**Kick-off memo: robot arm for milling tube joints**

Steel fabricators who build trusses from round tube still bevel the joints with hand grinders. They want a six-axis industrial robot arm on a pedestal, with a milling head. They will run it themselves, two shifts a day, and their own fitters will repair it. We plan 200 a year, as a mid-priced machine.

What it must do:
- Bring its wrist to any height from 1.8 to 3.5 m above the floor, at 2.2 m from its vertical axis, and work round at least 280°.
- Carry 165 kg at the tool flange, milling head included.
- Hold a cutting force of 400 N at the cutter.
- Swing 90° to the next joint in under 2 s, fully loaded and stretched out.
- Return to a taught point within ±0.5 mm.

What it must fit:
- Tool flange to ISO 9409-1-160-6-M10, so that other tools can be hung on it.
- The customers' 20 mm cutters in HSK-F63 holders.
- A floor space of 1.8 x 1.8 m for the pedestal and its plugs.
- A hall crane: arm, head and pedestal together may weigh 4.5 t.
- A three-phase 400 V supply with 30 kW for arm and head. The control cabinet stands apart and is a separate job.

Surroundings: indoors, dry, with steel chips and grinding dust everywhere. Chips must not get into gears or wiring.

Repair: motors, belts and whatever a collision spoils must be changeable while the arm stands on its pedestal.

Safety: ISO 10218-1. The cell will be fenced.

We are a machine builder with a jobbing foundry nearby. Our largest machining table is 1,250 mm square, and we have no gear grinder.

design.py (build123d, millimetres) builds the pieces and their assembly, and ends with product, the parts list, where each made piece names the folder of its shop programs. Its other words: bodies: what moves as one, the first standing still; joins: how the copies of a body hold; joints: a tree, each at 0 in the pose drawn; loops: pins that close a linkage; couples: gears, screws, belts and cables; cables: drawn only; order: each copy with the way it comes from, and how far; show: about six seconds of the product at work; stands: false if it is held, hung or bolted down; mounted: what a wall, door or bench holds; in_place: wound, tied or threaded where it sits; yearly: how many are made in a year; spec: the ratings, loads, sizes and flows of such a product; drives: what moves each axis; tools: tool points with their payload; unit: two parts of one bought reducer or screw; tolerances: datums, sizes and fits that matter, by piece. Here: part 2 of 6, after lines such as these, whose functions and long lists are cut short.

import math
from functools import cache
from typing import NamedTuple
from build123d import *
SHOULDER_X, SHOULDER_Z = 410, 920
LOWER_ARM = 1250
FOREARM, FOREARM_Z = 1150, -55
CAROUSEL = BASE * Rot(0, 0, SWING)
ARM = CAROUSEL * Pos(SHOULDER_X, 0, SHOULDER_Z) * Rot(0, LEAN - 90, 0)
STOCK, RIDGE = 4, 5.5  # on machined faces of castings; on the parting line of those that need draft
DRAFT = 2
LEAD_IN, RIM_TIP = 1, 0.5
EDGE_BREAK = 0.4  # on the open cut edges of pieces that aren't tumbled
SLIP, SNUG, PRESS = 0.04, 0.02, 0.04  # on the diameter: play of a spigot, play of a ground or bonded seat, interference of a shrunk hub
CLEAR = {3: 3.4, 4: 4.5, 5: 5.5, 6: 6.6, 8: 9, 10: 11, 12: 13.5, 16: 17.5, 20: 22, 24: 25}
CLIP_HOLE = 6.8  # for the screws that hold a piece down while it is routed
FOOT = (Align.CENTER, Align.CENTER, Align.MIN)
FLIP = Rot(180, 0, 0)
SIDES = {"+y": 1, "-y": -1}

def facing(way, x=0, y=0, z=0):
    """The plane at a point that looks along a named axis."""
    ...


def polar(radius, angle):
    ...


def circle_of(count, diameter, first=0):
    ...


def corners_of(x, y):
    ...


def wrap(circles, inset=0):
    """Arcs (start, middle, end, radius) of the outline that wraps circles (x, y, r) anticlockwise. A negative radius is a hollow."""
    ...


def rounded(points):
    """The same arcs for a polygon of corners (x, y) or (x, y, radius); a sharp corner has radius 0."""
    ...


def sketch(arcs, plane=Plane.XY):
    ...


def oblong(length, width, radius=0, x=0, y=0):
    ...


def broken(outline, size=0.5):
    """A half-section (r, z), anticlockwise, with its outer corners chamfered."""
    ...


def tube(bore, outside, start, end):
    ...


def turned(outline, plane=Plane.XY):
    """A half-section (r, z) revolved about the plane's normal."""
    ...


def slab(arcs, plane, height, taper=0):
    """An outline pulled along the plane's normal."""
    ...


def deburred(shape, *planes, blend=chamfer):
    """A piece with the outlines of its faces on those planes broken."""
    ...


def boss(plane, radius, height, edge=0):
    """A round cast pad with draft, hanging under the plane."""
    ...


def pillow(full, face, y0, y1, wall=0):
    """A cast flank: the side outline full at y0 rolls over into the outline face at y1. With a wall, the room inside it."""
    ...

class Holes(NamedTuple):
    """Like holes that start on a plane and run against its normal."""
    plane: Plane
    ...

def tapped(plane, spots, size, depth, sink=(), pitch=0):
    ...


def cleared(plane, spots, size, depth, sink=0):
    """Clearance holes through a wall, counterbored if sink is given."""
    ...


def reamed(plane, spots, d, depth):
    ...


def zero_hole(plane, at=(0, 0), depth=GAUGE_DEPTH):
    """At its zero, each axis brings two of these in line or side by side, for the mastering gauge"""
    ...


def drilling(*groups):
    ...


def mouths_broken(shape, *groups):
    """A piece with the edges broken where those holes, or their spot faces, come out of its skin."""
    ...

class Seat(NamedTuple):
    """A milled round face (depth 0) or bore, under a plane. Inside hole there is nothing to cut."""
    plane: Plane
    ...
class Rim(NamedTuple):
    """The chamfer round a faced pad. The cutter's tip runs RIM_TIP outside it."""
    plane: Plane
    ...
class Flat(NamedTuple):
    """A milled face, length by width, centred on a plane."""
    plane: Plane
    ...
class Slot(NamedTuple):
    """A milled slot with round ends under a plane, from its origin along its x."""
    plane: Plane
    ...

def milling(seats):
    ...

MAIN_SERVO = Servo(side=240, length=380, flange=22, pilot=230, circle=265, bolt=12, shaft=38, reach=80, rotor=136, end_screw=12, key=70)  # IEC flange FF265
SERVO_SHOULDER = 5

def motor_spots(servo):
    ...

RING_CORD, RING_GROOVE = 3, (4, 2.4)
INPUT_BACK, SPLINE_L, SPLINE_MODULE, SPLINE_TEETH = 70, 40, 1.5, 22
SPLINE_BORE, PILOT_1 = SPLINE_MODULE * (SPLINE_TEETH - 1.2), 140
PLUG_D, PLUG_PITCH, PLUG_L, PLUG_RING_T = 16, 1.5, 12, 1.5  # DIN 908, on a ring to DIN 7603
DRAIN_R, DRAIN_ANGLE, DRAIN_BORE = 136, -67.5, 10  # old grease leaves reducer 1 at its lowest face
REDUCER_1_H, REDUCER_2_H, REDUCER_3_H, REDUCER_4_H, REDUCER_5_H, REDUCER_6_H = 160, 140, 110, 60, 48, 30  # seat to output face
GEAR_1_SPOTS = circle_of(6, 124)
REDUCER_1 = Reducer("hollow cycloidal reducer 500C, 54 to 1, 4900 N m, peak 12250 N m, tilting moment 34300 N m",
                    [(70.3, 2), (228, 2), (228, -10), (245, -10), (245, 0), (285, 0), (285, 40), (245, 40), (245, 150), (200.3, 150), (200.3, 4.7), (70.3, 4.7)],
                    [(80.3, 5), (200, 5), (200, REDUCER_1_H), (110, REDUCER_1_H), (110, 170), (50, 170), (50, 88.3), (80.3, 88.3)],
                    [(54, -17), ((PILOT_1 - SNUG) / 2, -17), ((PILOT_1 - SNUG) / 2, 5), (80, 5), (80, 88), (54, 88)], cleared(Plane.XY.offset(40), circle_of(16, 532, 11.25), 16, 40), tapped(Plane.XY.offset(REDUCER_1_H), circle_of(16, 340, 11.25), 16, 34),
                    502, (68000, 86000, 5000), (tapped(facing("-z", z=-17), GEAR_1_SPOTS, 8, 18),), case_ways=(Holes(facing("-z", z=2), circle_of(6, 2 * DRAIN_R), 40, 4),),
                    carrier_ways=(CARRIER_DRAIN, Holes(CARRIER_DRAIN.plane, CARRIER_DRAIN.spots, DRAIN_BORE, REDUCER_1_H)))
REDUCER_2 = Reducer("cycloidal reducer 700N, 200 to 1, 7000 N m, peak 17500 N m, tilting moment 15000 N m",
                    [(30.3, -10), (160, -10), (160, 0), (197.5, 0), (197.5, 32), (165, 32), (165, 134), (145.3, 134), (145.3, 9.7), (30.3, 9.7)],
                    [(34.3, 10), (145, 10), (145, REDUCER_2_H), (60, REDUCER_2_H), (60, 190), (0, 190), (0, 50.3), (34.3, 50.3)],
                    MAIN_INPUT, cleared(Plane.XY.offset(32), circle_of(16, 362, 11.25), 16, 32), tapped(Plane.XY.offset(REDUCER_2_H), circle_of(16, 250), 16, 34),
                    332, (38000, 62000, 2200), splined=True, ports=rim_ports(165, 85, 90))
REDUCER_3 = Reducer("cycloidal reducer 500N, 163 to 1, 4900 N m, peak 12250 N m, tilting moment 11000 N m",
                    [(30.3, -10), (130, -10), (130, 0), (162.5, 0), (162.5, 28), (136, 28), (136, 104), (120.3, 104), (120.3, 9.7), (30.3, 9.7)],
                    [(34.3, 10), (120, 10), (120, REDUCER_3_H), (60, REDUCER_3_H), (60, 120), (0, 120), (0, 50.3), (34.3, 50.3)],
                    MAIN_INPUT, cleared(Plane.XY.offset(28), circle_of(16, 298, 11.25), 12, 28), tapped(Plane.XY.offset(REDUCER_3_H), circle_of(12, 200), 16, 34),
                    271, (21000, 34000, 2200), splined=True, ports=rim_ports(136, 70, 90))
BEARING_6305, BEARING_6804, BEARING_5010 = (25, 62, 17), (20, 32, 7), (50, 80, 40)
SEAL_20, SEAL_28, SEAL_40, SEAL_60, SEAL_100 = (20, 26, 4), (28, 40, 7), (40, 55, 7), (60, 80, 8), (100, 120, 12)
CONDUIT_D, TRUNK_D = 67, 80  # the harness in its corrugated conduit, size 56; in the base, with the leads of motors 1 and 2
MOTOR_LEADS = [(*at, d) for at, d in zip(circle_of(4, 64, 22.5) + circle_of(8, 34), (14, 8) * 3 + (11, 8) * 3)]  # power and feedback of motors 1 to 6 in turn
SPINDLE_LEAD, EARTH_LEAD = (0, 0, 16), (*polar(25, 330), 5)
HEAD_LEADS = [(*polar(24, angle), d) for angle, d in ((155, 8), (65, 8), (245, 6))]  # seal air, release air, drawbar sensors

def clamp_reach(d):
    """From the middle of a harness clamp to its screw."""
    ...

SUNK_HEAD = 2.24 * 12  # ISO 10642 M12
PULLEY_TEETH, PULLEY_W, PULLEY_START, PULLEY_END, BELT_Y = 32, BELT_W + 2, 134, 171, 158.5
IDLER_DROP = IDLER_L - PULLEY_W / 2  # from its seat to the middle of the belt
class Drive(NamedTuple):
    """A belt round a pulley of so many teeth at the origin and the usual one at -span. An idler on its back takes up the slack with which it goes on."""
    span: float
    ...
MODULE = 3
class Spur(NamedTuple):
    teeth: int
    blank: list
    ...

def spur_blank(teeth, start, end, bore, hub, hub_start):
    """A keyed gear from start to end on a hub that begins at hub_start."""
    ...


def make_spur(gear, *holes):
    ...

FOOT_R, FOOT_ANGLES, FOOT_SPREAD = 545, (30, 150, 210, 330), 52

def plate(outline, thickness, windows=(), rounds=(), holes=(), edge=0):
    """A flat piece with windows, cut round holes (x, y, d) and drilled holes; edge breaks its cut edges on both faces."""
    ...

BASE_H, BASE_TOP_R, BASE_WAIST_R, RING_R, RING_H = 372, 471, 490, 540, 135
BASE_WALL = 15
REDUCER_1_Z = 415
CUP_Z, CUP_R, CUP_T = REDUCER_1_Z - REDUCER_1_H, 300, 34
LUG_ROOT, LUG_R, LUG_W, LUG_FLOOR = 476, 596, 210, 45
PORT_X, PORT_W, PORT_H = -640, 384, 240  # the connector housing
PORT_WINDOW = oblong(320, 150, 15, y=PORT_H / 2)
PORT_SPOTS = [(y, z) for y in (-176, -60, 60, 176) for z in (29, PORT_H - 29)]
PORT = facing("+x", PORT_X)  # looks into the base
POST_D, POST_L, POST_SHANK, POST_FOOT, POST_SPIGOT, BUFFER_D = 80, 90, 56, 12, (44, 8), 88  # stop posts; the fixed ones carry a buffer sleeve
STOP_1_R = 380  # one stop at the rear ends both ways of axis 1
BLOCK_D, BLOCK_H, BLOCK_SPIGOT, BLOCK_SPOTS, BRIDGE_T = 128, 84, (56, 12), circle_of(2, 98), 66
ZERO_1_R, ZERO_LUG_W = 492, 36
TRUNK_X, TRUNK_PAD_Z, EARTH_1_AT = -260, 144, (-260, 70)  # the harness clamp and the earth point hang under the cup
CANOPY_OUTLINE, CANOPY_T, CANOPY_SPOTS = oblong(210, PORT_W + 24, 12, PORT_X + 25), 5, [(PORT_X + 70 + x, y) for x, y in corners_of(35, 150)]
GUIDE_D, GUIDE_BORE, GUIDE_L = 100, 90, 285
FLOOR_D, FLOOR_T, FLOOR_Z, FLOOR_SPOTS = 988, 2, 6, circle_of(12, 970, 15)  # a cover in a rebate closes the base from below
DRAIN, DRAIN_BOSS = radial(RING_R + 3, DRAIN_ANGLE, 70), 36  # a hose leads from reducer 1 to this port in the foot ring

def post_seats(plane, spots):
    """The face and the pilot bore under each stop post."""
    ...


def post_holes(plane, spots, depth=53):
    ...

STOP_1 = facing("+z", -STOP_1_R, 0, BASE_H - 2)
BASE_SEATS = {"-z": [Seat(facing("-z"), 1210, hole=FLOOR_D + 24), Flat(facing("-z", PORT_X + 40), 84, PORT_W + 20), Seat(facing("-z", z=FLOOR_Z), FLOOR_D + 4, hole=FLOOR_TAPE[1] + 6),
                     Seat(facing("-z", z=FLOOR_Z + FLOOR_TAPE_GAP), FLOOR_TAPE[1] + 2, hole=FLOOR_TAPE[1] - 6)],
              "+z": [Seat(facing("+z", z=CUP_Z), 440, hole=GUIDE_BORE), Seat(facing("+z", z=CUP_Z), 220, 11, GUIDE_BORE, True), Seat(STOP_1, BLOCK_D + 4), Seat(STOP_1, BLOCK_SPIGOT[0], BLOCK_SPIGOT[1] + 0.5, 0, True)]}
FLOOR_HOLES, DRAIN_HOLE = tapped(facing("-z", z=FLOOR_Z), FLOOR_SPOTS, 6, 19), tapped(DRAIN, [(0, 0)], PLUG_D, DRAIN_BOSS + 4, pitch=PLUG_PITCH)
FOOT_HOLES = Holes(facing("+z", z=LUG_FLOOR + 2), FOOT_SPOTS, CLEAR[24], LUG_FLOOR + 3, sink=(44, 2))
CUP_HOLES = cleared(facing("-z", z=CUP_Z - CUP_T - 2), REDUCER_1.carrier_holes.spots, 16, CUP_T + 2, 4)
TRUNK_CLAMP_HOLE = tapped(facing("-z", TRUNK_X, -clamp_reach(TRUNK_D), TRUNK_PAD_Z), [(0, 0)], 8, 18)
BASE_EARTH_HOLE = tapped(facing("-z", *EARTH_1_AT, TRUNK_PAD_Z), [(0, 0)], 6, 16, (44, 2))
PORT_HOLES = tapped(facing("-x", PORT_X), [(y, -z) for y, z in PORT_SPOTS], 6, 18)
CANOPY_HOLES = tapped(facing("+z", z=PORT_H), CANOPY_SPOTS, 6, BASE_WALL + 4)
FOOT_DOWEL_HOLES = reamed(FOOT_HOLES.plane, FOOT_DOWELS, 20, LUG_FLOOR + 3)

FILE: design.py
BASE_HOLES = [FOOT_HOLES, CUP_HOLES, tapped(STOP_1, BLOCK_SPOTS, 20, 41), FOOT_DOWEL_HOLES, PORT_HOLES, CANOPY_HOLES, TRUNK_CLAMP_HOLE, BASE_EARTH_HOLE, FLOOR_HOLES, DRAIN_HOLE,
              zero_hole(facing("+z", ZERO_1_R, 0, BASE_H - 2), depth=16)]


def foot_lug(angle):
    return Rot(0, 0, angle) * slab(rounded(oblong(LUG_R - LUG_ROOT, LUG_W, 20, (LUG_R + LUG_ROOT) / 2)), Plane.XY.offset(-STOCK), RING_H + STOCK + 3, 1.2)


def foot_pocket(angle):
    return Rot(0, 0, angle) * slab(rounded(oblong(64, LUG_W - 50, 30, FOOT_R + 3)), FOOT_HOLES.plane, RING_H - 30, -DRAFT)


@cache
def base_blank():
    with BuildPart() as blank:
        add(turned([(0, -STOCK), (RING_R + 4, -STOCK), (RING_R, RING_H, 12), (BASE_WAIST_R, RING_H, 10), (BASE_TOP_R, BASE_H, 8), (CUP_R + 8, BASE_H, 10), (CUP_R, CUP_Z - 6, 12),
                    (216, CUP_Z - 6, 4), (212, CUP_Z + STOCK), (0, CUP_Z + STOCK)]))
        with BuildPart() as housing:
            with BuildSketch(facing("+x", PORT_X)):
                add(sketch(rounded([(-PORT_W / 2 - 4, -STOCK), (PORT_W / 2 + 4, -STOCK), (PORT_W / 2, PORT_H, 16), (-PORT_W / 2, PORT_H, 16)])))
            extrude(amount=240, dir=(1, 0, 0))
        add(slab(rounded(oblong(90, ZERO_LUG_W, 12, ZERO_1_R - 30)), facing("-z", z=BASE_H - 2), BASE_H - RING_H, -1.2))
        for angle in FOOT_ANGLES:
            add(foot_lug(angle))
        for angle in FOOT_ANGLES:
            add(foot_pocket(angle), mode=Mode.SUBTRACT)
    return blank.part


@cache
def base_core():
    """The room under the deck, with six ribs; prints below, at the connector housing, on the axis and at the drain."""
    w = BASE_WALL
    with BuildPart() as core:
        add(turned([(0, -60), (462, -60), (465, 22), (RING_R + 3 - w, 22, 10), (RING_R - w, RING_H - w, 8), (BASE_WAIST_R - w + 1, RING_H - w, 14), (BASE_TOP_R - w + 1, BASE_H - 18, 10),
                    (CUP_R + 8 + w, BASE_H - 18, 8), (CUP_R + w, CUP_Z - 26, 20), (215, CUP_Z - 26), (205, CUP_Z - CUP_T), (GUIDE_BORE / 2, CUP_Z - CUP_T), (GUIDE_BORE / 2, CUP_Z + 50), (0, CUP_Z + 50)]))
        with PolarLocations(0, 6, FOOT_ANGLES[0]):
            add(slab(rounded([(215, CUP_Z), (215, CUP_Z - 40), (430, 90, 60), (440, 10), (560, 10), (560, BASE_H), (300, BASE_H)]), facing("-y", y=7), 14), mode=Mode.SUBTRACT)
        add([foot_lug(angle) for angle in FOOT_ANGLES], mode=Mode.SUBTRACT)
        add(turned(tube(0, FLOOR_D + 10, -STOCK, FLOOR_Z - STOCK)))
        add(slab(rounded(oblong(180, 100, x=-STOP_1_R - 5)), Plane.XY.offset(BASE_H - BRIDGE_T), BRIDGE_T - 4), mode=Mode.SUBTRACT)  # a bridge between the walls carries the stop
        add(boss(Plane(DRAIN.offset(-DRAIN_BOSS).location * FLIP), 19, DRAIN_BOSS, 3), mode=Mode.SUBTRACT)
        add(turned(tube(0, 36, CUP_Z - CUP_T - 1, CUP_Z + 30), facing("+z", *polar(DRAIN_R, DRAIN_ANGLE))))
        add(slab(rounded(oblong(50, 2 * EARTH_1_AT[1] + 30, 20, TRUNK_X)), Plane.XY.offset(TRUNK_PAD_Z), CUP_Z - TRUNK_PAD_Z - 20), mode=Mode.SUBTRACT)
        add(slab(rounded(oblong(PORT_W - 2 * w - 8, PORT_H - w - 26, 12, y=(PORT_H - w + 22) / 2)), PORT.offset(16), 240))
        add(slab(rounded(PORT_WINDOW), PORT.offset(-1), 20))
        add(slab(rounded(oblong(PORT_W - 4, PORT_H - 2, y=PORT_H / 2 - 5)), PORT.offset(-50), 50))
    return core.part


def machined(blank, core, seats, holes):
    """A casting: its blank less its core, then the milled seats and the drilled holes."""
    with BuildPart() as casting:
        add(blank)
        if core:
            add(core, mode=Mode.SUBTRACT)
        for side in seats.values():
            for cutter in milling(side):
                add(cutter, mode=Mode.SUBTRACT)
        add(drilling(*holes), mode=Mode.SUBTRACT)
    return casting.part


def make_base():
    return machined(base_blank(), base_core(), BASE_SEATS, BASE_HOLES)


GUIDE_TUBE = broken(tube(GUIDE_BORE, GUIDE_D - SLIP, 0, GUIDE_L), 1.5)


def make_guide_tube():
    return turned(GUIDE_TUBE)


FLOOR_OUTLINE, FLOOR_ROUNDS = oblong(FLOOR_D, FLOOR_D, FLOOR_D / 2), [(x, y, CLEAR[6]) for x, y in FLOOR_SPOTS]


def make_base_cover():
    return plate(FLOOR_OUTLINE, FLOOR_T, rounds=FLOOR_ROUNDS)


SWIVEL_PLAY, ENTRY_H = 0.1, 16


def swivel_face(r, start, end, play=0):
    """Where the two parts of a swivel run on each other: a cylinder with a collar at its middle."""
    low, high = start + (end - start) / 3 - play, end - (end - start) / 3 + play
    return [(r + play, start), (r + play, low), (r + play + 4, low), (r + play + 4, high), (r + play, high), (r + play, end)]


def make_cable_entry():
    """It caps the guide tube against chips"""
    return turned(broken([(GUIDE_D / 2, -12), (GUIDE_D / 2 + 6, -12), (GUIDE_D / 2 + 6, ENTRY_H), *swivel_face(46, 1, ENTRY_H, SWIVEL_PLAY)[:0:-1], (46 + SWIVEL_PLAY, 0), (GUIDE_D / 2, 0)]))


def make_entry_insert():
    """Slit rubber in a slide ring; it closes round each lead, and turns with the bundle."""
    with BuildPart() as insert:
        add(turned([(0, 1), *swivel_face(46, 1, ENTRY_H), (0, ENTRY_H)]))
        for x, y, d in (*MOTOR_LEADS, *HEAD_LEADS, SPINDLE_LEAD, EARTH_LEAD):
            with Locations((x, y, ENTRY_H)):
                Hole(d / 2)
    return insert.part


GASKET_T, GASKET_GAP, GASKET_SPACER_D, PANEL_T = 5, 3.5, 12, 5  # spacers stop the foam at 30% of squeeze
PANEL_OUTLINE = oblong(376, PORT_H - 34, 12, y=PORT_H / 2)
PANEL_ROUNDS = [(y, z, CLEAR[6]) for y, z in PORT_SPOTS]
GASKET_ROUNDS = [(y, z, GASKET_SPACER_D) for y, z in PORT_SPOTS]
PLUG_YS, PLUG_SPOTS = (-130, -65, 0), corners_of(16, 65)  # size 24B rectangular connectors
PANEL_WINDOWS = [oblong(36, 113, 3, y, PORT_H / 2) for y in PLUG_YS]
BOARD_L, BOARD_W, BOARD_T, BOARD_R, BOARD_Y, STANDOFF_L = 110, 100, 1.6, 3, 92, 10
BOARD_SPOTS = [*corners_of(BOARD_L / 2 - 5, BOARD_W / 2 - 5), (-5, -3)]
CELL_AT, CELL_PEGS = (-5, -20), ((2.75, 6), (49.23, -6))  # the holder of the backup cell
PANEL_HOLES = [tapped(facing("-z"), [(y + u, v - PORT_H / 2) for y in PLUG_YS for u, v in PLUG_SPOTS], 4, PANEL_T + 2),
               tapped(Plane.XY.offset(PANEL_T), [(BOARD_Y + u, PORT_H / 2 + v) for u, v in BOARD_SPOTS], 3, PANEL_T + 1),
               tapped(Plane.XY.offset(PANEL_T), [(45, PORT_H / 2 + 64)], 6, PANEL_T + 2)]  # plugs, standoffs, earth
PANEL = PORT.offset(-GASKET_GAP - PANEL_T)
BOARD = PANEL.location * Pos(BOARD_Y, PORT_H / 2, PANEL_T + STANDOFF_L)


def make_connector_plate():
    return plate(PANEL_OUTLINE, PANEL_T, PANEL_WINDOWS, PANEL_ROUNDS, PANEL_HOLES, EDGE_BREAK)


def make_connector_canopy():
    """It keeps chips off the plugs."""
    return plate(CANOPY_OUTLINE, CANOPY_T, rounds=[(x, y, CLEAR[6]) for x, y in CANOPY_SPOTS], edge=EDGE_BREAK)


def make_connector_gasket():
    return plate(PANEL_OUTLINE, GASKET_T, [PORT_WINDOW], GASKET_ROUNDS)


def make_feedback_board():
    return plate(oblong(BOARD_L, BOARD_W, BOARD_R), BOARD_T, rounds=[*[(x, y, 3.2) for x, y in BOARD_SPOTS], *[(CELL_AT[0] + x, CELL_AT[1] + y, 2.64) for x, y in CELL_PEGS]])


STANDOFF_THREAD = tapped(Plane.XY.offset(STANDOFF_L), [(0, 0)], 3, 6)


def make_standoff(hole, key, stud):
    with BuildPart() as post:
        with BuildSketch():
            RegularPolygon(key / 2, 6, major_radius=False)
        extrude(amount=hole.plane.origin.Z)
        add(turned(tube(0, hole.d, -stud, 0)))
        add(drilling(hole), mode=Mode.SUBTRACT)
    return post.part


PLUG_FLANGE, PLUG_H = 5, 80


def make_connector():
    """Bulkhead housing with its insert, and the hood latched on."""
    with BuildPart() as connector:
        add(slab(rounded(oblong(45, 140, 5)), Plane.XY, PLUG_FLANGE))
        add(slab(rounded(oblong(34, 111, 3)), Plane.XY, -16))
        add(slab(rounded(oblong(43, 119, 5)), Plane.XY, 30))
        add(slab(rounded(oblong(46, 121, 6)), Plane.XY.offset(30), PLUG_H - 42, 3))
        add(turned(broken(tube(0, 34, 0, PLUG_H), 2)))
        add(drilling(cleared(Plane.XY.offset(PLUG_FLANGE), PLUG_SPOTS, 4, PLUG_FLANGE)), mode=Mode.SUBTRACT)
    return connector.part


# The posts of axes 2 and 3 hold twice what a drive and the arm's weight can press on them. After a hit at speed, post and sleeve are renewed.
POST_GRIP = POST_L - 26
STOP_POST = broken([(CLEAR[24] / 2, -POST_SPIGOT[1]), ((POST_SPIGOT[0] - SLIP) / 2, -POST_SPIGOT[1]), ((POST_SPIGOT[0] - SLIP) / 2, 0), (POST_D / 2, 0), (POST_D / 2, POST_FOOT), (POST_SHANK / 2 + 2, POST_FOOT),
                    (POST_SHANK / 2, POST_FOOT + 2), (POST_SHANK / 2, POST_L), (19, POST_L), (19, POST_GRIP), (CLEAR[24] / 2, POST_GRIP)], 1)


def make_stop_post():
    return turned(STOP_POST)


def make_buffer_sleeve():
    return turned(broken(tube(POST_SHANK - 0.5, BUFFER_D, POST_FOOT, POST_L - 2), 2))


# The stop of axis 1 has a steel tube for each way, which folds at about 200 kN over some 60 of stroke, and is then renewed.
# It stops the loaded arm, with its motor and gears, at full reach and speed
CRUSH_D, CRUSH_WALL, CRUSH_L, CRUSH_Z = 50, 4.5, 90, 54
BLOCK_T, BLOCK_TOE, BLOCK_WEB, CRUSH_SEAT, FOLD_D = 48, 18, 12, 4, 68  # the upright, the foot beside it, the web between the tubes; their seats; the room for their folds
STOP_BLOCK = broken([(0, -BLOCK_SPIGOT[1]), ((BLOCK_SPIGOT[0] - SLIP) / 2, -BLOCK_SPIGOT[1]), ((BLOCK_SPIGOT[0] - SLIP) / 2, 0), (BLOCK_D / 2, 0), (BLOCK_D / 2, BLOCK_H), (0, BLOCK_H)], LEAD_IN)
FOLD_ROOMS = [Seat(facing(side, 0, y * BLOCK_T / 2, CRUSH_Z), FOLD_D, (BLOCK_T - BLOCK_WEB) / 2 - CRUSH_SEAT) for side, y in SIDES.items()]
CRUSH_SEATS = [Seat(room.plane.offset(-room.depth), CRUSH_D + 0.4, CRUSH_SEAT) for room in FOLD_ROOMS]
BLOCK_HOLES = cleared(Plane.XY.offset(BLOCK_H), BLOCK_SPOTS, 20, BLOCK_H, 20)
# Slots open the counterbores to the rim and the fold rooms to the top, so that neither leaves a knife edge
BLOCK_SLOT_L, FOLD_MOUTH_W = 30, 44
SCREW_SLOTS = [Slot(Plane((x, y, BLOCK_H), x_dir=(x, y, 0), z_dir=(0, 0, 1)), BLOCK_SLOT_L, *BLOCK_HOLES.sink) for x, y in BLOCK_SPOTS]
FOLD_MOUTHS = [Slot(Plane(room.plane.origin, x_dir=(0, 0, 1), z_dir=room.plane.z_dir), BLOCK_SLOT_L, FOLD_MOUTH_W, room.depth) for room in FOLD_ROOMS]


def make_stop_block():
    with BuildPart() as block:
        add(turned(STOP_BLOCK))
        with Locations([(0, y * (BLOCK_T + BLOCK_D) / 2, BLOCK_TOE) for y in SIDES.values()]):
            Box(BLOCK_D, BLOCK_D, BLOCK_H, align=FOOT, mode=Mode.SUBTRACT)
        add([turned(tube(0, room.d, -room.depth, 0), room.plane) for room in FOLD_ROOMS], mode=Mode.SUBTRACT)
        add([*milling(CRUSH_SEATS), *drilling(BLOCK_HOLES)], mode=Mode.SUBTRACT)
        add(milling(SCREW_SLOTS + FOLD_MOUTHS), mode=Mode.SUBTRACT)
    return block.part


def make_crush_tube():
    with BuildPart() as crush:
        Cylinder(CRUSH_D / 2, CRUSH_L, align=FOOT)
        Hole(CRUSH_D / 2 - CRUSH_WALL)
    return crush.part


# ================================================================ carousel
# The carousel is split at the top of its rim, so that a cutter reaches the seat of motor 1
RIM_R, RIM_Z, TABLE_PARTING, TABLE_Z, TABLE_T = 468, 378, 491, 510, 28
TAIL = ((-335, 165), (-435, 192))  # x and radius, below and above
PINION_1_TEETH, GEAR_1_TEETH = 30, 100
MOTOR_1_AT = polar(MODULE * (PINION_1_TEETH + GEAR_1_TEETH) / 2, 103)
TABLE_PAD = [(405, -45, 52), (300, 120, 135), (150, 290, 90), (-150, 290, 90), (-450, 70, 100), (-540, -10, 87)]
COLUMN_SPOTS = [(side * x, y) for side in (-1, 1) for x, y in ((320, -40), (415, -50), (400, 62), (365, 165), (295, 260), (205, 322))]
COLUMN_DOWELS = [(335, 80), (-370, 10)]
GEAR_ROOM_R = 241
HATCH_AT, HATCH_D = polar(STOP_1_R, -115), 100  # the crush tubes of axis 1 are changed through it
MOTOR_1_SEAT = Seat(facing("+z", *MOTOR_1_AT, TABLE_Z), MAIN_SERVO.pilot, 4 + RING_GROOVE[1], 106, True)  # an O-ring lies under the pilot

STOP_LUG, STOP_LUG_Z = [(280, -12), (343, -12, 80), (458, -33), (458, 33), (343, 12, 80), (280, 12)], 394  # from ring to rim; its flanks come square to the crush tubes as these fold
TABLE_SEATS = {"+z": [Flat(facing("+z", -85, 140, TABLE_Z), 1110, 500), MOTOR_1_SEAT, Seat(facing("+z", z=TABLE_Z), SEAL_100[1], SEAL_100[2], 108, True)],
               "-z": [Seat(facing("-z", z=REDUCER_1_Z), 600, hole=470), Seat(facing("-z", z=REDUCER_1_Z), 490, 11, 2 * GEAR_ROOM_R, True)]}
TABLE_RING_HOLES = tapped(facing("-z", z=REDUCER_1_Z), REDUCER_1.case_holes.spots, 16, 32)
TABLE_MOTOR_HOLES = tapped(facing("+z", *MOTOR_1_AT, TABLE_Z), motor_spots(MAIN_SERVO), 12, 17)
TABLE_COLUMN_HOLES = cleared(facing("-z", z=TABLE_Z - TABLE_T - 1), [(x, -y) for x, y in COLUMN_SPOTS], 16, TABLE_T + 1, 3)
TABLE_PLUG_HOLE = tapped(facing("+z", z=TABLE_Z - 5), [(90, -180), (-90, -180)], PLUG_D, 26, (24, 3), PLUG_PITCH)  # grease in, vent
TABLE_CLAMP_Y = -330
TABLE_CLAMP_HOLE = tapped(facing("+z", z=TABLE_Z - 6), [(clamp_reach(CONDUIT_D), TABLE_CLAMP_Y)], 8, TABLE_T - 2)
TABLE_CLIPS = Holes(facing("+z", z=TABLE_Z - 5), [(-260, -260), (260, -260), (0, -390)], CLIP_HOLE, TABLE_T)
MARK_Z, MARK_W, MARK_H, MARK_L = 408, 50, 56, 76
MARK_SEAT, MARK_SPOTS, MARK_DOWELS = facing("+x", RIM_R + 8, 0, MARK_Z), [(-14, 0), (14, 0)], [(-14, 17), (14, 17)]
TABLE_MARK_HOLES = [tapped(MARK_SEAT, MARK_SPOTS, 8, 30), reamed(MARK_SEAT, MARK_DOWELS, 6, 13)]
MARK_FACE = Flat(Plane(MARK_SEAT.location * Pos(0, -2)), MARK_W + 14, MARK_H + 6)
TABLE_HOLES = [TABLE_RING_HOLES, TABLE_MOTOR_HOLES, TABLE_COLUMN_HOLES, TABLE_PLUG_HOLE, TABLE_CLAMP_HOLE, TABLE_CLIPS, *TABLE_MARK_HOLES, reamed(facing("+z", z=TABLE_Z), COLUMN_DOWELS, 16, TABLE_T + 3)]


def table_tail(wall, top):
    (x0, r0), (x1, r1) = TAIL
    with BuildPart() as tail:
        for x, r, z in ((x0, r0 - wall, RIM_Z + 3 + wall), (x1, r1 - 2 * wall, top - 13), (x1, r1 - 2 * wall - 6, top)):
            with BuildSketch(Plane.XY.offset(z)):
                with Locations((x, 0)):
                    Circle(r)
        loft(ruled=True)
    return tail.part


@cache
def turntable_blank():
    deck = TABLE_Z - 6
    with BuildPart() as blank:
        add(turned([(0, RIM_Z), (RIM_R - 3, RIM_Z, 6), (RIM_R, TABLE_PARTING), (RIM_R - 10, deck), (0, deck)]))
        add(table_tail(0, deck))
        add(slab(wrap(TABLE_PAD), Plane.XY.offset(TABLE_PARTING - 0.5), TABLE_Z + STOCK - TABLE_PARTING + 0.5, 5))
        add(slab(rounded([(0, RIM_Z + 1), (RIM_R + 8 + STOCK, RIM_Z + 1), (RIM_R + 8 + STOCK, TABLE_PARTING + 1), (0, TABLE_PARTING + 1)]), facing("-y", y=MARK_W / 2 + 5), MARK_W + 10))
    return blank.part


@cache
def turntable_core():
    """The hollow under the table, with the ring that seats reducer 1 and the stop lug, and the three holes through it."""
    under, ring = TABLE_Z - TABLE_T, REDUCER_1_Z - STOCK
    with BuildPart() as core:
        add(turned([(0, RIM_Z - 40), (RIM_R - 19, RIM_Z - 40), (RIM_R - 16, under, 10), (288, under, 10), (288, ring), (GEAR_ROOM_R, ring), (GEAR_ROOM_R, REDUCER_1_Z + 6), (250, REDUCER_1_Z + 14),
                    (250, under, 5), (54, under), (54, TABLE_Z + 30), (0, TABLE_Z + 30)]))
        with BuildPart() as tail:
            add(table_tail(14, under))
            Cylinder(320, TABLE_Z, align=FOOT, mode=Mode.SUBTRACT)
        add([turned(tube(0, d, under - 8, TABLE_Z + 30), facing("+z", *at)) for at, d in ((MOTOR_1_AT, MOTOR_1_SEAT.hole), (HATCH_AT, HATCH_D))])
        with BuildPart(mode=Mode.SUBTRACT):
            add(slab(rounded(STOP_LUG), Plane.XY.offset(STOP_LUG_Z), under + 1 - STOP_LUG_Z))
            add(turned([(0, STOP_LUG_Z), (335, STOP_LUG_Z), (310, REDUCER_1_Z + 2), (0, REDUCER_1_Z + 2)]), mode=Mode.SUBTRACT)
    return core.part


def make_turntable():
    return deburred(machined(turntable_blank(), turntable_core(), TABLE_SEATS | {"rim": [MARK_FACE]}, TABLE_HOLES), Plane.XY.offset(TABLE_Z), MARK_SEAT)


def make_hole_plug(hole):
    r = hole / 2
    return turned([(0, -3), (r - 4, -3), (r - 4, -18), (r - 1.5, -18), (r + 1, -12), (r + 1, 0), (r + 7, 0), (r + 7, 2, 1.5), (0, 2)])


MARK_OUTLINE = [(0, -MARK_H / 2), (MARK_L - 30, -MARK_H / 2), (MARK_L, -8, 4), (MARK_L, MARK_H / 2, 4), (0, MARK_H / 2)]
MARK_HOLES = cleared(Plane(origin=(MARK_L, 0, MARK_W / 2), x_dir=(0, 0, 1), z_dir=(1, 0, 0)), MARK_SPOTS, 8, MARK_L, MARK_L - 24)
MARK_BACK = facing("-x", 0, 0, MARK_W / 2)
MARK_PIN_HOLES = [reamed(MARK_BACK, [(z, y) for y, z in MARK_DOWELS], 6, 13), zero_hole(facing("+y", ZERO_1_R - RIM_R - 8, MARK_H / 2, MARK_W / 2), depth=MARK_H + 2)]


def make_zero_block():
    """At the zero of axis 1, a gauge pin drops through it into the lug of the base."""
    return plate(MARK_OUTLINE, MARK_W, holes=[MARK_HOLES, *MARK_PIN_HOLES])


# With no gear grinder at hand, the gears of axis 1 are of tempered steel, 300 HB, and are finish-hobbed last to ISO 1328 grade 6, with no quench after.
# Their flanks bear 660 MPa at the drive's peak, of the 750 that they endure
GEAR_1_R, GEAR_1_COLLAR = MODULE * (GEAR_1_TEETH / 2 + 1), 10  # the collar centres it on the reducer's input
GEAR_1 = Spur(GEAR_1_TEETH, broken([(54, 0), (PILOT_1 / 2, 0), (PILOT_1 / 2, -GEAR_1_COLLAR), (PILOT_1 / 2 + 12, -GEAR_1_COLLAR), (PILOT_1 / 2 + 12, 0), (GEAR_1_R, 0), (GEAR_1_R, 30), (54, 30)]), 0, 30, 108)
GEAR_1_HOLES = cleared(Plane.XY.offset(30), GEAR_1_SPOTS, 8, 30)
PINION_1 = spur_blank(PINION_1_TEETH, 46, MAIN_SERVO.reach + 1, MAIN_SERVO.shaft, 60, SERVO_SHOULDER)


def make_centre_gear():
    return make_spur(GEAR_1, GEAR_1_HOLES)


def make_pinion_1():
    return make_spur(PINION_1)


END_PLATE_D, END_PLATE_T = 50, 10
END_PLATE = broken([(CLEAR[12] / 2, 0), (END_PLATE_D / 2, 0), (END_PLATE_D / 2, END_PLATE_T), (SUNK_HEAD / 2, END_PLATE_T), (CLEAR[12] / 2, END_PLATE_T - (SUNK_HEAD - CLEAR[12]) / 2)])


def make_end_plate():
    """Holds pinion 1 against the shoulder of its motor's shaft."""
    return turned(END_PLATE)


ARM_Y = -275  # the lower arm's joint faces
LEVER_T = 39
HUB_R, HUB_LEFT, HUB_PAD_R, PIVOT_PAD_R = 282, 345, 204, 68
HUB_Y = ARM_Y + LEVER_T + REDUCER_2_H
DRIVE_SPAN = 330  # from a motor's flange to its reducer's seat, on axes 2 and 3
MOTOR_2_Y = HUB_Y + DRIVE_SPAN
COLUMN_LEFT, COLUMN_RIGHT, COLUMN_WALL, COLUMN_FLANGE = 365, -86, 14, 34
COLUMN_FULL = [(SHOULDER_X, SHOULDER_Z, 262), (-150, 1150, -300), (-395, 765, 90), (-580, 610, 85), (-545, 470, 70), (360, 470, 70)]
COLUMN_LEFT_FACE = [(330, 830, 165), (-70, 1100, -290), (-200, 745, 60), (-250, 640, 55), (-220, 470, 45), (135, 470, 45)]
COLUMN_RIGHT_FACE = [(SHOULDER_X, SHOULDER_Z, 238), (-150, 1150, -328), (-395, 765, 62), (-580, 610, 62), (-545, 470, 56), (360, 470, 56)]
COLUMN_MOUTH = [(225, -5, 55), (85, 245, 80), (-110, 255, 70), (-255, 60, 70), (-225, -15, 45)]
MOTOR_1_WELL = oblong(274, 304, 30, MOTOR_1_AT[0], MOTOR_1_AT[1] - 18)
EYE_AT, EYE_R, EYE_T = (362, 1228), 38, 36
PIVOT_AT, PIVOT_Y, PIN_COLLAR = (-500, 620), ARM_Y, 14
BALANCER_Y = PIVOT_Y - PIN_COLLAR - BEARING_5010[2] / 2
STOP_2_R, STOP_2_ANGLES = 245, (-13.5, 158.5)
ZERO_2_R, ZERO_2_ANGLE, ZERO_2_BOSS_R = 218, 125, 20  # on the lever; the column's hole lies a quarter turn on
TAIL_RIBS, TAIL_RIB_Z, TAIL_RIB_L, TAIL_RIB_H = ((-312, 0), (-382, 6), (-452, 12)), 645, 230, 10  # x and lean
LEAD_HOLE_R, LEAD_HOLE_D = 143, 40  # for the leads of motor 2
OUTLET_AT, OUTLET_D = (0, 620), 80
HUB = facing("-y", SHOULDER_X, HUB_Y, SHOULDER_Z)
MOTOR_2_SEAT = facing("+y", SHOULDER_X, MOTOR_2_Y, SHOULDER_Z)
PIVOT = facing("-y", PIVOT_AT[0], PIVOT_Y, PIVOT_AT[1])
JOURNAL_D, PIN_SPIGOT = 60, 10
WEB_T, WEB_X = 16, -330  # ties the balancer's boss to both flanks
STOP_2_SPOTS, ZERO_2_AT = [polar(STOP_2_R, a) for a in STOP_2_ANGLES], polar(ZERO_2_R, ZERO_2_ANGLE + 90)

COLUMN_SEATS = {"-z": [Flat(facing("-z", -85, 140, TABLE_Z), 1140, 500)],
                "-y": [Seat(HUB, 600, hole=70), Seat(HUB, 320, 11, 70, True), Seat(HUB.offset(-11), SEAL_60[1], SEAL_60[2], 70, True), Seat(PIVOT, 170), Seat(PIVOT, JOURNAL_D, PIN_SPIGOT, 0, True),
                       *post_seats(HUB, STOP_2_SPOTS)[1::2], Rim(HUB, 2 * HUB_PAD_R), Rim(PIVOT, 2 * PIVOT_PAD_R),
                       *[Rim(Plane(HUB.location * Pos(*at)), POST_D + 4) for at in STOP_2_SPOTS], Rim(Plane(HUB.location * Pos(*ZERO_2_AT)), 2 * ZERO_2_BOSS_R)],
                "+y": [Seat(MOTOR_2_SEAT, 330, hole=80), Seat(MOTOR_2_SEAT, MAIN_SERVO.pilot, 5, 80, True)]}
COLUMN_RING_HOLES = tapped(HUB, REDUCER_2.case_holes.spots, 16, 32)
COLUMN_MOTOR_HOLES = tapped(MOTOR_2_SEAT, motor_spots(MAIN_SERVO), 12, 20)
CLIP_SPOTS = [(-230, 680), (-130, 600), (180, 590), (410, 1150), (640, 920)]

COLUMN_CLIPS = [Holes(facing("+y", y=COLUMN_LEFT + 1), [(x, -z) for x, z in CLIP_SPOTS], CLIP_HOLE, 70), Holes(facing("-y", y=HUB_Y), CLIP_SPOTS, CLIP_HOLE, 50)]
LIFTING_HOLE = Holes(facing("+y", EYE_AT[0], EYE_T / 2, EYE_AT[1]), [(0, 0)], 25, EYE_T + 2)
COLUMN_HOLES = [COLUMN_RING_HOLES, COLUMN_MOTOR_HOLES, post_holes(HUB, STOP_2_SPOTS), zero_hole(HUB, ZERO_2_AT, 16), *COLUMN_CLIPS, tapped(facing("-z", z=TABLE_Z), TABLE_COLUMN_HOLES.spots, 16, 27),
                reamed(facing("-z", z=TABLE_Z), [(x, -y) for x, y in COLUMN_DOWELS], 16, 18), tapped(PIVOT.offset(-PIN_SPIGOT), [(0, 0)], 20, 40), LIFTING_HOLE]


def column_flanks(wall):
    return [pillow(COLUMN_FULL, COLUMN_LEFT_FACE, 0, COLUMN_LEFT, wall), pillow(COLUMN_FULL, COLUMN_RIGHT_FACE, 0, COLUMN_RIGHT, wall)]


@cache
def column_blank():
    axis = facing("+y", SHOULDER_X, 0, SHOULDER_Z)
    with BuildPart() as blank:
        add(column_flanks(0))
        add(turned([(0, HUB_Y + 6), (HUB_R - 3, HUB_Y + 6, 10), (HUB_R, 0), (HUB_R - 10, HUB_LEFT, 55), (0, HUB_LEFT)], axis))
        add(boss(HUB.offset(STOCK), HUB_PAD_R, 30))
        add([boss(Plane(HUB.location * Pos(u, v, STOCK)), POST_D / 2 + 2, STOCK - HUB_Y) for u, v in STOP_2_SPOTS])
        add(boss(Plane(HUB.location * Pos(*ZERO_2_AT, STOCK)), ZERO_2_BOSS_R, 30))
        with BuildPart():
            add([slab(rounded(oblong(24, TAIL_RIB_L, 11)), Plane(facing("+y", x, 180, TAIL_RIB_Z).location * Rot(0, 0, lean)), COLUMN_LEFT - 182, 1.5) for x, lean in TAIL_RIBS])
            add(pillow(COLUMN_FULL, COLUMN_LEFT_FACE, 0, COLUMN_LEFT + 2 * TAIL_RIB_H, -TAIL_RIB_H), mode=Mode.INTERSECT)
        add(boss(PIVOT.offset(STOCK), PIVOT_PAD_R, 220, 3))
        for side in ("+y", "-y"):
            add(slab(wrap([(*EYE_AT, EYE_R), (EYE_AT[0], EYE_AT[1] - 50, EYE_R + 4)]), facing("-y"), EYE_T / 2 * (1 if side == "-y" else -1)))
        add(turned([(0, MOTOR_2_Y + STOCK), (164, MOTOR_2_Y + STOCK), (164, MOTOR_2_Y - 2), (180, MOTOR_2_Y - 2, 8), (188, HUB_LEFT - 8), (230, COLUMN_LEFT + 14), (0, COLUMN_LEFT + 14)], axis), mode=Mode.SUBTRACT)
        split(bisect_by=Plane.XY.offset(TABLE_Z - STOCK), keep=Keep.TOP)
    return blank.part


@cache
def column_core():
    """The room in the column and hub; prints below, at the well of motor 1, on axis 2 and at the cable outlet."""
    axis, w = facing("+y", SHOULDER_X, 0, SHOULDER_Z), COLUMN_WALL
    with BuildPart() as core:
        add(column_flanks(w))
        add(turned([(0, HUB_Y + 6 + w), (HUB_R - 3 - w, HUB_Y + 6 + w, 8), (HUB_R - w, 0), (HUB_R - 10 - w, HUB_LEFT - w, 42), (0, HUB_LEFT - w)], axis))
        add(turned([(0, MOTOR_2_Y - 30), (193, MOTOR_2_Y - 30, 20), (203, HUB_LEFT - 20), (245, COLUMN_LEFT), (0, COLUMN_LEFT)], axis), mode=Mode.SUBTRACT)
        add(turned([(0, HUB_Y), (212, HUB_Y), (206, HUB_Y + 44, 8), (155, HUB_Y + 44, 8), (140, HUB_Y + 28, 8), (0, HUB_Y + 28)], axis), mode=Mode.SUBTRACT)
        add([boss(facing("+y", SHOULDER_X + u, HUB_Y + depth, SHOULDER_Z + v), r, depth - 6, 6) for (u, v), r, depth in [*[(at, POST_D / 2 - 6, 84) for at in STOP_2_SPOTS], (ZERO_2_AT, 16, 36)]], mode=Mode.SUBTRACT)
        split(bisect_by=Plane.XY.offset(TABLE_Z + COLUMN_FLANGE + 4), keep=Keep.TOP)
        add(turned([(0, -240), (56, -240), (53, -74, 10), (0, -74)], PIVOT))
        with Locations((WEB_X, 0, PIVOT_AT[1])):
            Box(400, 2 * COLUMN_LEFT, WEB_T, align=(Align.MAX, Align.CENTER, Align.CENTER), mode=Mode.SUBTRACT)
        add(slab(wrap(COLUMN_MOUTH), Plane.XY.offset(TABLE_Z - 10), COLUMN_FLANGE + 20))
        extrude(column_blank().faces().group_by(Axis.Z)[0], 60, dir=(0, 0, -1))
        add(slab(rounded(MOTOR_1_WELL), Plane.XY.offset(700), 330))
        add(turned([(0, HUB_Y - 40), (35, HUB_Y - 40), (35, 0), (40, 0), (40, MOTOR_2_Y + 40), (0, MOTOR_2_Y + 40)], axis))
        add(turned(tube(0, LEAD_HOLE_D, -40, 30), Plane(MOTOR_2_SEAT.location * Pos(LEAD_HOLE_R, 0, 0))))
        add(turned(tube(0, OUTLET_D, -30, 40), facing("-y", OUTLET_AT[0], COLUMN_RIGHT, OUTLET_AT[1])))
    return core.part


def make_column():
    column = machined(column_blank(), column_core(), COLUMN_SEATS, COLUMN_HOLES)
    return deburred(mouths_broken(column, LIFTING_HOLE, *COLUMN_CLIPS), Plane.XY.offset(TABLE_Z), blend=fillet)


# A draw screw holds the shaft on its motor's shoulder. Its involute spline slides in the reducer's greased hub, and takes up what the two seats are out of line.
SHAFT_END, SHANK_D, SPLINE_D = DRIVE_SPAN - INPUT_BACK + SPLINE_L - 2, 28, SPLINE_MODULE * (SPLINE_TEETH + 2)  # from the motor's flange
SOCKET_D, SOCKET_FLOOR, SOCKET_SLOT, DRAW_SEAT, DRAW_BORE = 58, MAIN_SERVO.reach + 16, MAIN_SERVO.reach + 7, 134, 20
SHANK = [(SPLINE_D / 2, 140), (SHANK_D / 2, 150), (SHANK_D / 2, SHAFT_END - SPLINE_L - 12), (SPLINE_D / 2, SHAFT_END - SPLINE_L)]
INPUT_SHAFT = broken([((MAIN_SERVO.shaft + SNUG) / 2, SERVO_SHOULDER), (SOCKET_D / 2, SERVO_SHOULDER), (SOCKET_D / 2, SOCKET_FLOOR + 12), (SPLINE_D / 2, SOCKET_FLOOR + 32), *SHANK, (SPLINE_D / 2, SHAFT_END),
                      (0, SHAFT_END), (0, SOCKET_FLOOR), ((MAIN_SERVO.shaft + SNUG) / 2, SOCKET_FLOOR)], LEAD_IN)
SPLINE = Spur(SPLINE_TEETH, INPUT_SHAFT, SHANK[2][1], SHAFT_END, MAIN_SERVO.shaft, (SERVO_SHOULDER, SOCKET_SLOT), SPLINE_MODULE, SLIP)
RUN_OUT_HOLE = Holes(facing("+x", SOCKET_D / 2, 0, SOCKET_SLOT), [(0, 0)], 14, 14)  # the slotting tool ends its stroke in it
# The keyway's flanks are gauged through a window in the socket; a blind pocket of the same size across from it keeps the shaft in balance
KEY_WINDOW_Z, KEY_WINDOW_L, KEY_WINDOW_W, KEY_WINDOW_DEPTH = 26, 40, 14, 7
KEY_WINDOWS = {side: Slot(Plane((x * SOCKET_D / 2, 0, KEY_WINDOW_Z), x_dir=(0, 0, 1), z_dir=(x, 0, 0)), KEY_WINDOW_L, KEY_WINDOW_W, KEY_WINDOW_DEPTH) for side, x in (("+x", 1), ("-x", -1))}


def make_input_shaft():
    with BuildPart() as shaft:
        add(make_spur(SPLINE, RUN_OUT_HOLE))
        add([turned(tube(0, CLEAR[12], SOCKET_FLOOR, DRAW_SEAT)), turned(tube(0, DRAW_BORE, DRAW_SEAT, SHAFT_END))], mode=Mode.SUBTRACT)
        add(milling(KEY_WINDOWS.values()), mode=Mode.SUBTRACT)
    return shaft.part


# ================================================================ balancer
LEVER_R, LEVER_ANGLE = 255, 108
LEVER_PIN = polar(LEVER_R, LEVER_ANGLE)
# The lever is a plate of its own, as the lower arm only just fits the shop's table
LEVER_OUTLINE = [(STOP_2_R, 0, POST_D / 2 + 6), (*LEVER_PIN, 80), (0, 0, 176)]
LEVER_TOP = Plane.XY.offset(LEVER_T)
LEVER_SEATS = [Seat(LEVER_TOP, 120, LEVER_T, 114, True), Seat(Plane(origin=(*LEVER_PIN, LEVER_T)), JOURNAL_D, PIN_SPIGOT, 0, True)]
LEVER_STOP = facing("-z", STOP_2_R)
LEVER_STOP_SEAT = post_seats(LEVER_STOP, [(0, 0)])[1]
LEVER_CLIPS = Holes(LEVER_TOP, [(165, 55), (-20, 190), (-60, -145)], CLIP_HOLE, LEVER_T + 1)
LEVER_DOWEL, LEVER_DOWELS = (12, 40), circle_of(2, 290, 11.25)  # reamed through lever and arm together, they clock the lever's zero hole to the arm
LEVER_HOLES = [cleared(LEVER_TOP, REDUCER_2.carrier_holes.spots, 16, LEVER_T), post_holes(LEVER_STOP, [(0, 0)], LEVER_T - 2), tapped(Plane(origin=(*LEVER_PIN, LEVER_T - PIN_SPIGOT)), [(0, 0)], 20, LEVER_T - 4),
               zero_hole(LEVER_TOP, polar(ZERO_2_R, ZERO_2_ANGLE), LEVER_T + 2), reamed(LEVER_TOP, LEVER_DOWELS, LEVER_DOWEL[0], LEVER_T + 2), LEVER_CLIPS]


def make_balancer_lever():
    with BuildPart() as lever:
        extrude(sketch(wrap(LEVER_OUTLINE)), LEVER_T, dir=(0, 0, 1))
        chamfer(lever.faces().filter_by(Axis.Z).edges(), EDGE_BREAK)
        add(milling([*LEVER_SEATS, LEVER_STOP_SEAT]), mode=Mode.SUBTRACT)
        add(drilling(*LEVER_HOLES), mode=Mode.SUBTRACT)
    return lever.part


# A pin is pressed in to its collar; one screw clamps cap, bearing and collar to the seat.
PIN_COLLAR_D, PIN_END, PIN_CAP_T = 90, PIN_COLLAR + BEARING_5010[2], 12
PIN_R = (BEARING_5010[0] - SNUG) / 2
BALANCER_PIN = broken([(CLEAR[20] / 2, 0.5 - PIN_SPIGOT), ((JOURNAL_D + PRESS) / 2, 0.5 - PIN_SPIGOT), ((JOURNAL_D + PRESS) / 2, 0), (PIN_COLLAR_D / 2, 0), (PIN_COLLAR_D / 2, 9), (29.5, 9), (29.5, PIN_COLLAR),
                       (PIN_R, PIN_COLLAR), (PIN_R, PIN_END - 0.5), (CLEAR[20] / 2, PIN_END - 0.5)], LEAD_IN)
PIN_CAP = broken(tube(CLEAR[20], 59, 0, PIN_CAP_T))


def make_balancer_pin():
    return turned(BALANCER_PIN)


def make_pin_cap():
    return turned(PIN_CAP)


BARREL_D, BARREL_END, BARREL_BORE, ROD_D, EYE_D = 140, 530, 100, 45, 104
ROD_L = 575  # from the rod's eye to the piston's back
PISTON_L, ROD_GUIDE_L = 45, 60  # the piston stays clear of the rod's guide even when the forward buffer of axis 2 is pressed flat
ROD_SLEEVE_L = 470  # from the rod's eye to the rim of its sleeve, which stays over the barrel at full reach
BOTTLE_D, BOTTLE_AT, BOTTLE_SPAN = 140, ((180, 0), (115, -130)), (-70, 630)  # accumulators: up and away from the barrel; from and to
BAND_X = 110
ROD_EYE = (ARM * Pos(LEVER_PIN[0], BALANCER_Y, LEVER_PIN[1])).position
BARREL_EYE = (CAROUSEL * Pos(PIVOT_AT[0], BALANCER_Y, PIVOT_AT[1])).position
LEFTWARD = Plane(CAROUSEL).y_dir
BALANCER = Plane(BARREL_EYE, x_dir=ROD_EYE - BARREL_EYE, z_dir=(ROD_EYE - BARREL_EYE).cross(LEFTWARD)).location
BALANCER_L = (ROD_EYE - BARREL_EYE).length


def balancer_eye():
    """Its lip lies behind the bearing's outer ring."""
    seat, half = BEARING_5010[1] / 2, BEARING_5010[2] / 2
    return turned(broken([(seat, -half - 2), (EYE_D / 2, -half - 2), (EYE_D / 2, half + 2), (seat - 3, half + 2), (seat - 3, half), (seat, half)]), facing("+y"))


def make_balancer_barrel():
    with BuildPart() as barrel:
        add(turned([(0, 44), (21, 44), (21, 60), (28, 78), (BARREL_D / 2, 100, 10), (BARREL_D / 2, BARREL_END, 10), (ROD_D / 2 + 0.05, BARREL_END), (ROD_D / 2 + 0.05, BARREL_END - ROD_GUIDE_L), (BARREL_BORE / 2, BARREL_END - ROD_GUIDE_L),
                    (BARREL_BORE / 2, 115), (0, 115)], facing("+x")))
        add(balancer_eye())
        for up, away in BOTTLE_AT:
            add(turned(tube(0, BOTTLE_D + 24, BAND_X, BAND_X + 50), facing("+x", 0, away, up)))
        add(slab(rounded(oblong(70, 110, x=-25, y=110)), facing("+x", BAND_X), 50))
        for up, away in BOTTLE_AT:
            add(turned(tube(0, BOTTLE_D, *BOTTLE_SPAN), facing("+x", 0, away, up)), mode=Mode.SUBTRACT)
    return barrel.part


def make_balancer_accumulators():
    """Two nitrogen bottles on their oil manifold, which carries the gauge."""
    start, end = BOTTLE_SPAN
    with BuildPart() as bottles:
        for up, away in BOTTLE_AT:
            add(turned([(0, start), (BOTTLE_D / 2, start), (BOTTLE_D / 2, end, 12), (0, end), (0, end - 14), (BOTTLE_D / 2 - 9, end - 14), (BOTTLE_D / 2 - 9, start + 14), (0, start + 14)], facing("+x", 0, away, up)))
        add(slab(wrap([(BOTTLE_AT[0][1], BOTTLE_AT[0][0], 76), (BOTTLE_AT[1][1], BOTTLE_AT[1][0], 76), (-20, 20, 48)]), facing("+x", start - 40), 40))
        add(turned(broken(tube(0, 50, -20, 0), 2), facing("+x", start - 40, -40, 110)))
    return bottles.part


def make_balancer_rod():
    """With its piston, and the sleeve that keeps chips off it."""
    with BuildPart() as rod:
        add(turned([(0, -ROD_L), (BARREL_BORE / 2 - 0.05, -ROD_L), (BARREL_BORE / 2 - 0.05, PISTON_L - ROD_L), (ROD_D / 2, PISTON_L - ROD_L), (ROD_D / 2, -130), (38, -130), (72, -168),
                    (72, -ROD_SLEEVE_L), (75, -ROD_SLEEVE_L), (75, -165, 12), (30, -112, 12), (30, -75), (21, -60), (21, -44), (0, -44)], facing("+x")))
        add(balancer_eye())
    return rod.part


# ================================================================ lower arm
ARM_ROOT_R, ARM_TIP_R, ARM_WALL = 190, 168, 12
ARM_INNER, ARM_PARTING, ARM_OUTER, COVER_Y = -288, -378, -468, -478
ARM_FULL = [(0, 0, ARM_ROOT_R), (650, -6168, -6000), (LOWER_ARM, 0, ARM_TIP_R), (650, 6168, -6000)]
ARM_FACE = [(0, 0, 166), (650, -6135, -6000), (LOWER_ARM, 0, 146), (650, 6135, -6000)]
ARM_FLANGE, ARM_WINDOW, COVER_R, COVER_T, GLAND_D = 36, 284, 160, 4, 80
ARM_ENDS = (0, LOWER_ARM)
STOP_3_R, STOP_3_PIN, STOP_3_ANGLES = 210, 146, (-42.5, 44.5)
ZERO_3_R = 190
ZERO_3_RIB = [(LOWER_ARM - ZERO_3_R, 0, 14), (LOWER_ARM - 125, 0, 20)]  # it takes the zero hole, and widens toward the elbow's flange, which feeds it as it freezes
STOP_3_AT = (LOWER_ARM + polar(STOP_3_R, STOP_3_PIN)[0], polar(STOP_3_R, STOP_3_PIN)[1])
ARM_STOP = facing("+y", STOP_3_AT[0], ARM_Y, STOP_3_AT[1])
COVER_SPOTS = circle_of(6, 302, 30)

ARM_SEATS = {"+y": [Seat(facing("+y", 0, ARM_Y), 340, hole=110), Seat(facing("+y", 0, ARM_Y), 120, 12, 110, True), Seat(facing("+y", LOWER_ARM, ARM_Y), 290, hole=110), Seat(facing("+y", LOWER_ARM, ARM_Y), 120, 12, 110, True),
                    *post_seats(ARM_STOP, [(0, 0)]), Rim(ARM_STOP, POST_D + 4)],
             "-y": [Seat(facing("-y", x, COVER_Y), 340, hole=ARM_WINDOW) for x in ARM_ENDS]}
ARM_BOLT_HOLES = [cleared(facing("-y", x, ARM_Y - ARM_FLANGE - 4), unit.carrier_holes.spots, 16, ARM_FLANGE + 4, 4) for x, unit in zip(ARM_ENDS, (REDUCER_2, REDUCER_3))]
ARM_COVER_HOLES = [tapped(facing("-y", x, COVER_Y), COVER_SPOTS, 6, 14) for x in ARM_ENDS]
ARM_CLIPS = [Holes(plane.offset(1), [(330, 0), (625, 0), (920, 0)], CLIP_HOLE, ARM_WALL + 4) for plane in (facing("-y", y=ARM_OUTER), facing("+y", y=ARM_INNER))]
ARM_EARTH_HOLES = tapped(facing("-y", y=ARM_Y - ARM_FLANGE - 2), [(0, 84), (0, -84)], 6, 16, (44, 2))  # one lead to each
ARM_DOWEL_HOLES = reamed(facing("+y", y=ARM_Y), [(x, -z) for x, z in LEVER_DOWELS], LEVER_DOWEL[0], LEVER_DOWEL[1] / 2 + 1)
ARM_HOLES = [*ARM_BOLT_HOLES, ARM_DOWEL_HOLES, *ARM_COVER_HOLES, post_holes(ARM_STOP, [(0, 0)]), ARM_EARTH_HOLES, zero_hole(facing("+y", LOWER_ARM - ZERO_3_R, ARM_INNER)), *ARM_CLIPS]


def arm_flanks(wall):
    return [pillow(ARM_FULL, ARM_FACE, ARM_PARTING, y, wall) for y in (ARM_INNER, ARM_OUTER)]


@cache
def lower_arm_blank():
    with BuildPart() as blank:
        add(arm_flanks(0))
        for x, r in zip(ARM_ENDS, (160, 135)):
            add(boss(facing("+y", x, ARM_Y + STOCK), r, 70))
            add(boss(facing("-y", x, COVER_Y - STOCK), COVER_R + 1, 95))
        add(boss(ARM_STOP.offset(STOCK), POST_D / 2 + 2, ARM_Y + STOCK - ARM_PARTING))
    return blank.part


@cache
def lower_arm_core():
    with BuildPart() as core:
        add(arm_flanks(ARM_WALL))
        for x, r in zip(ARM_ENDS, (170, 146)):
            add(boss(facing("-y", x, ARM_Y - ARM_FLANGE - 2), r, 40, 8), mode=Mode.SUBTRACT)
        add([boss(facing("-y", STOP_3_AT[0], ARM_Y - 84, STOP_3_AT[1]), POST_D / 2 - 6, 78, 6), slab(wrap(ZERO_3_RIB), facing("-y", y=ARM_INNER - 6), 17, DRAFT)], mode=Mode.SUBTRACT)
        for x in ARM_ENDS:
            add(turned([(0, ARM_Y + 40), (0, COVER_Y - 50), (ARM_WINDOW / 2, COVER_Y - 50), (ARM_WINDOW / 2, ARM_Y - ARM_FLANGE - 2), (55, ARM_Y - ARM_FLANGE - 2), (55, ARM_Y + 40)], facing("+y", x)))
    return core.part


def make_lower_arm():
    return mouths_broken(machined(lower_arm_blank(), lower_arm_core(), ARM_SEATS, ARM_HOLES), *ARM_CLIPS)


COVER_OUTLINE = oblong(2 * COVER_R, 2 * COVER_R, COVER_R)
COVER_ROUNDS = [(0, 0, GLAND_D), *[(x, y, CLEAR[6]) for x, y in COVER_SPOTS]]
HOLDER_FLANGE, SWIVEL_L, SWIVEL_HOLES = 5, 42, tapped(Plane.XY.offset(COVER_T), circle_of(4, 110, 45), 5, COVER_T + 2)


def make_arm_cover():
    return plate(COVER_OUTLINE, COVER_T, rounds=COVER_ROUNDS, holes=[SWIVEL_HOLES], edge=EDGE_BREAK)


def make_conduit_swivel():
    """On the axis of a joint, it turns with the arm round its sleeve."""
    with BuildPart() as swivel:
        add(turned([(62, 0), (62, HOLDER_FLANGE), (48, HOLDER_FLANGE), (48, SWIVEL_L, 3), *swivel_face(39, 0, SWIVEL_L, SWIVEL_PLAY)[::-1]]))
        add(drilling(cleared(Plane.XY.offset(HOLDER_FLANGE), SWIVEL_HOLES.spots, 5, HOLDER_FLANGE)), mode=Mode.SUBTRACT)
    return swivel.part


def make_swivel_sleeve():
    """Its ribs, which lie in the conduit's corrugations, are left out"""
    return turned([(CONDUIT_D / 2, -COVER_T - 3, 3), (39, -COVER_T - 3), *swivel_face(39, 0, SWIVEL_L)[1:-1], (39, SWIVEL_L + 4), (CONDUIT_D / 2, SWIVEL_L + 4, 3)])


def make_grommet(hole, panel, leads=()):
    """Open, or slit with a hole (x, y, d) that grips each lead."""
    r = hole / 2
    bore = (0, 0) if leads else (r - 6, 2)
    with BuildPart() as grommet:
        add(turned([(bore[0], -4, bore[1]), (r + 6, -4, 2), (r + 6, 0), (r, 0), (r, panel), (r + 6, panel), (r + 6, panel + 4, 2), (bore[0], panel + 4, bore[1])]))
        for x, y, d in leads:
            with Locations((x, y, panel + 4)):
                Hole(d / 2)
    return grommet.part


BOOT_L, BOOT_D, BAND_W = 26, CONDUIT_D + 8, 12


def make_box_boot(panel):
    """A slit grommet with a sleeve, which a band draws onto the conduit."""
    r = GLAND_D / 2
    return turned([(CONDUIT_D / 2, -4, 2), (r + 6, -4, 2), (r + 6, 0), (r, 0), (r, panel), (r + 6, panel), (r + 6, panel + 4, 2), (BOOT_D / 2, panel + 4), (BOOT_D / 2, BOOT_L, 1), (CONDUIT_D / 2, BOOT_L)])


def make_boot_band():
    """A worm-drive hose clip."""
    with BuildPart() as band:
        add(turned(tube(BOOT_D - 1, BOOT_D + 0.6, 0, BAND_W)))
        add(turned(broken(tube(0, 10, -11, 11)), facing("+y", BOOT_D / 2 + 5, 0, BAND_W / 2)))
    return band.part


# ================================================================ forearm
PLATE_X, MOTOR_X, NECK_X = -225, -250, FOREARM - 390
FOREARM_WALL = 12
REAR_RIM, REAR_RIM_FULLNESS = 28, 1  # the opening is fuller than the skin, so that the rim is hardly heavier in its corners
FOREARM_ROWS = [(PLATE_X - 8, 238, -340, 149, 0.98), (-175, 236, -338, 149, 0.98), (-95, 232, -330, 150, 0.98), (25, 217, -292, 151, 0.95), (145, 182, -243, 148, 0.88), (265, 131, -210, 142, 0.78),
                (385, 94, -191, 133, 0.68), (505, 68, -177, 121, 0.6), (620, 54, -165, 110, 0.55), (695, 50, -160, 105, 0.55), (735, 49, -159, 104, 0.55)]  # x, top, bottom, half width, fullness
ELBOW_Y = ARM_Y + REDUCER_3_H
COLLAR_R, COLLAR_T = 132, 26
PULLEY_4_TEETH, BELT_SPAN = 48, 180
PULLEY_5_X, PULLEY_4_X, BULKHEAD_X = -131, -101, -80
DRIVE_4, DRIVE_5 = Drive(BELT_SPAN, PULLEY_4_TEETH, 696, -108), Drive(BELT_SPAN, PULLEY_TEETH, 632, -95)
BELT_PLANES = [Plane((x, 0, FOREARM_Z), x_dir=(0, 0, way), z_dir=(-1, 0, 0)) for x, way in ((PULLEY_4_X, -1), (PULLEY_5_X, 1))]
IDLER_SEATS = [Plane(plane.location * Pos(*drive.idler_screw, -IDLER_DROP)) for plane, drive in zip(BELT_PLANES, (DRIVE_4, DRIVE_5))]
PULLEY_SEATS = [facing("-x", BULKHEAD_X, 0, FOREARM_Z + side * BELT_SPAN) for side in (1, -1)]
PULLEY_COLLAR, PULLEY_CORE = 23, 52  # between the two bearings of a pulley shaft; the cored hole behind them
PULLEY_BORE_L = 2 * BEARING_6305[2] + PULLEY_COLLAR + 0.2
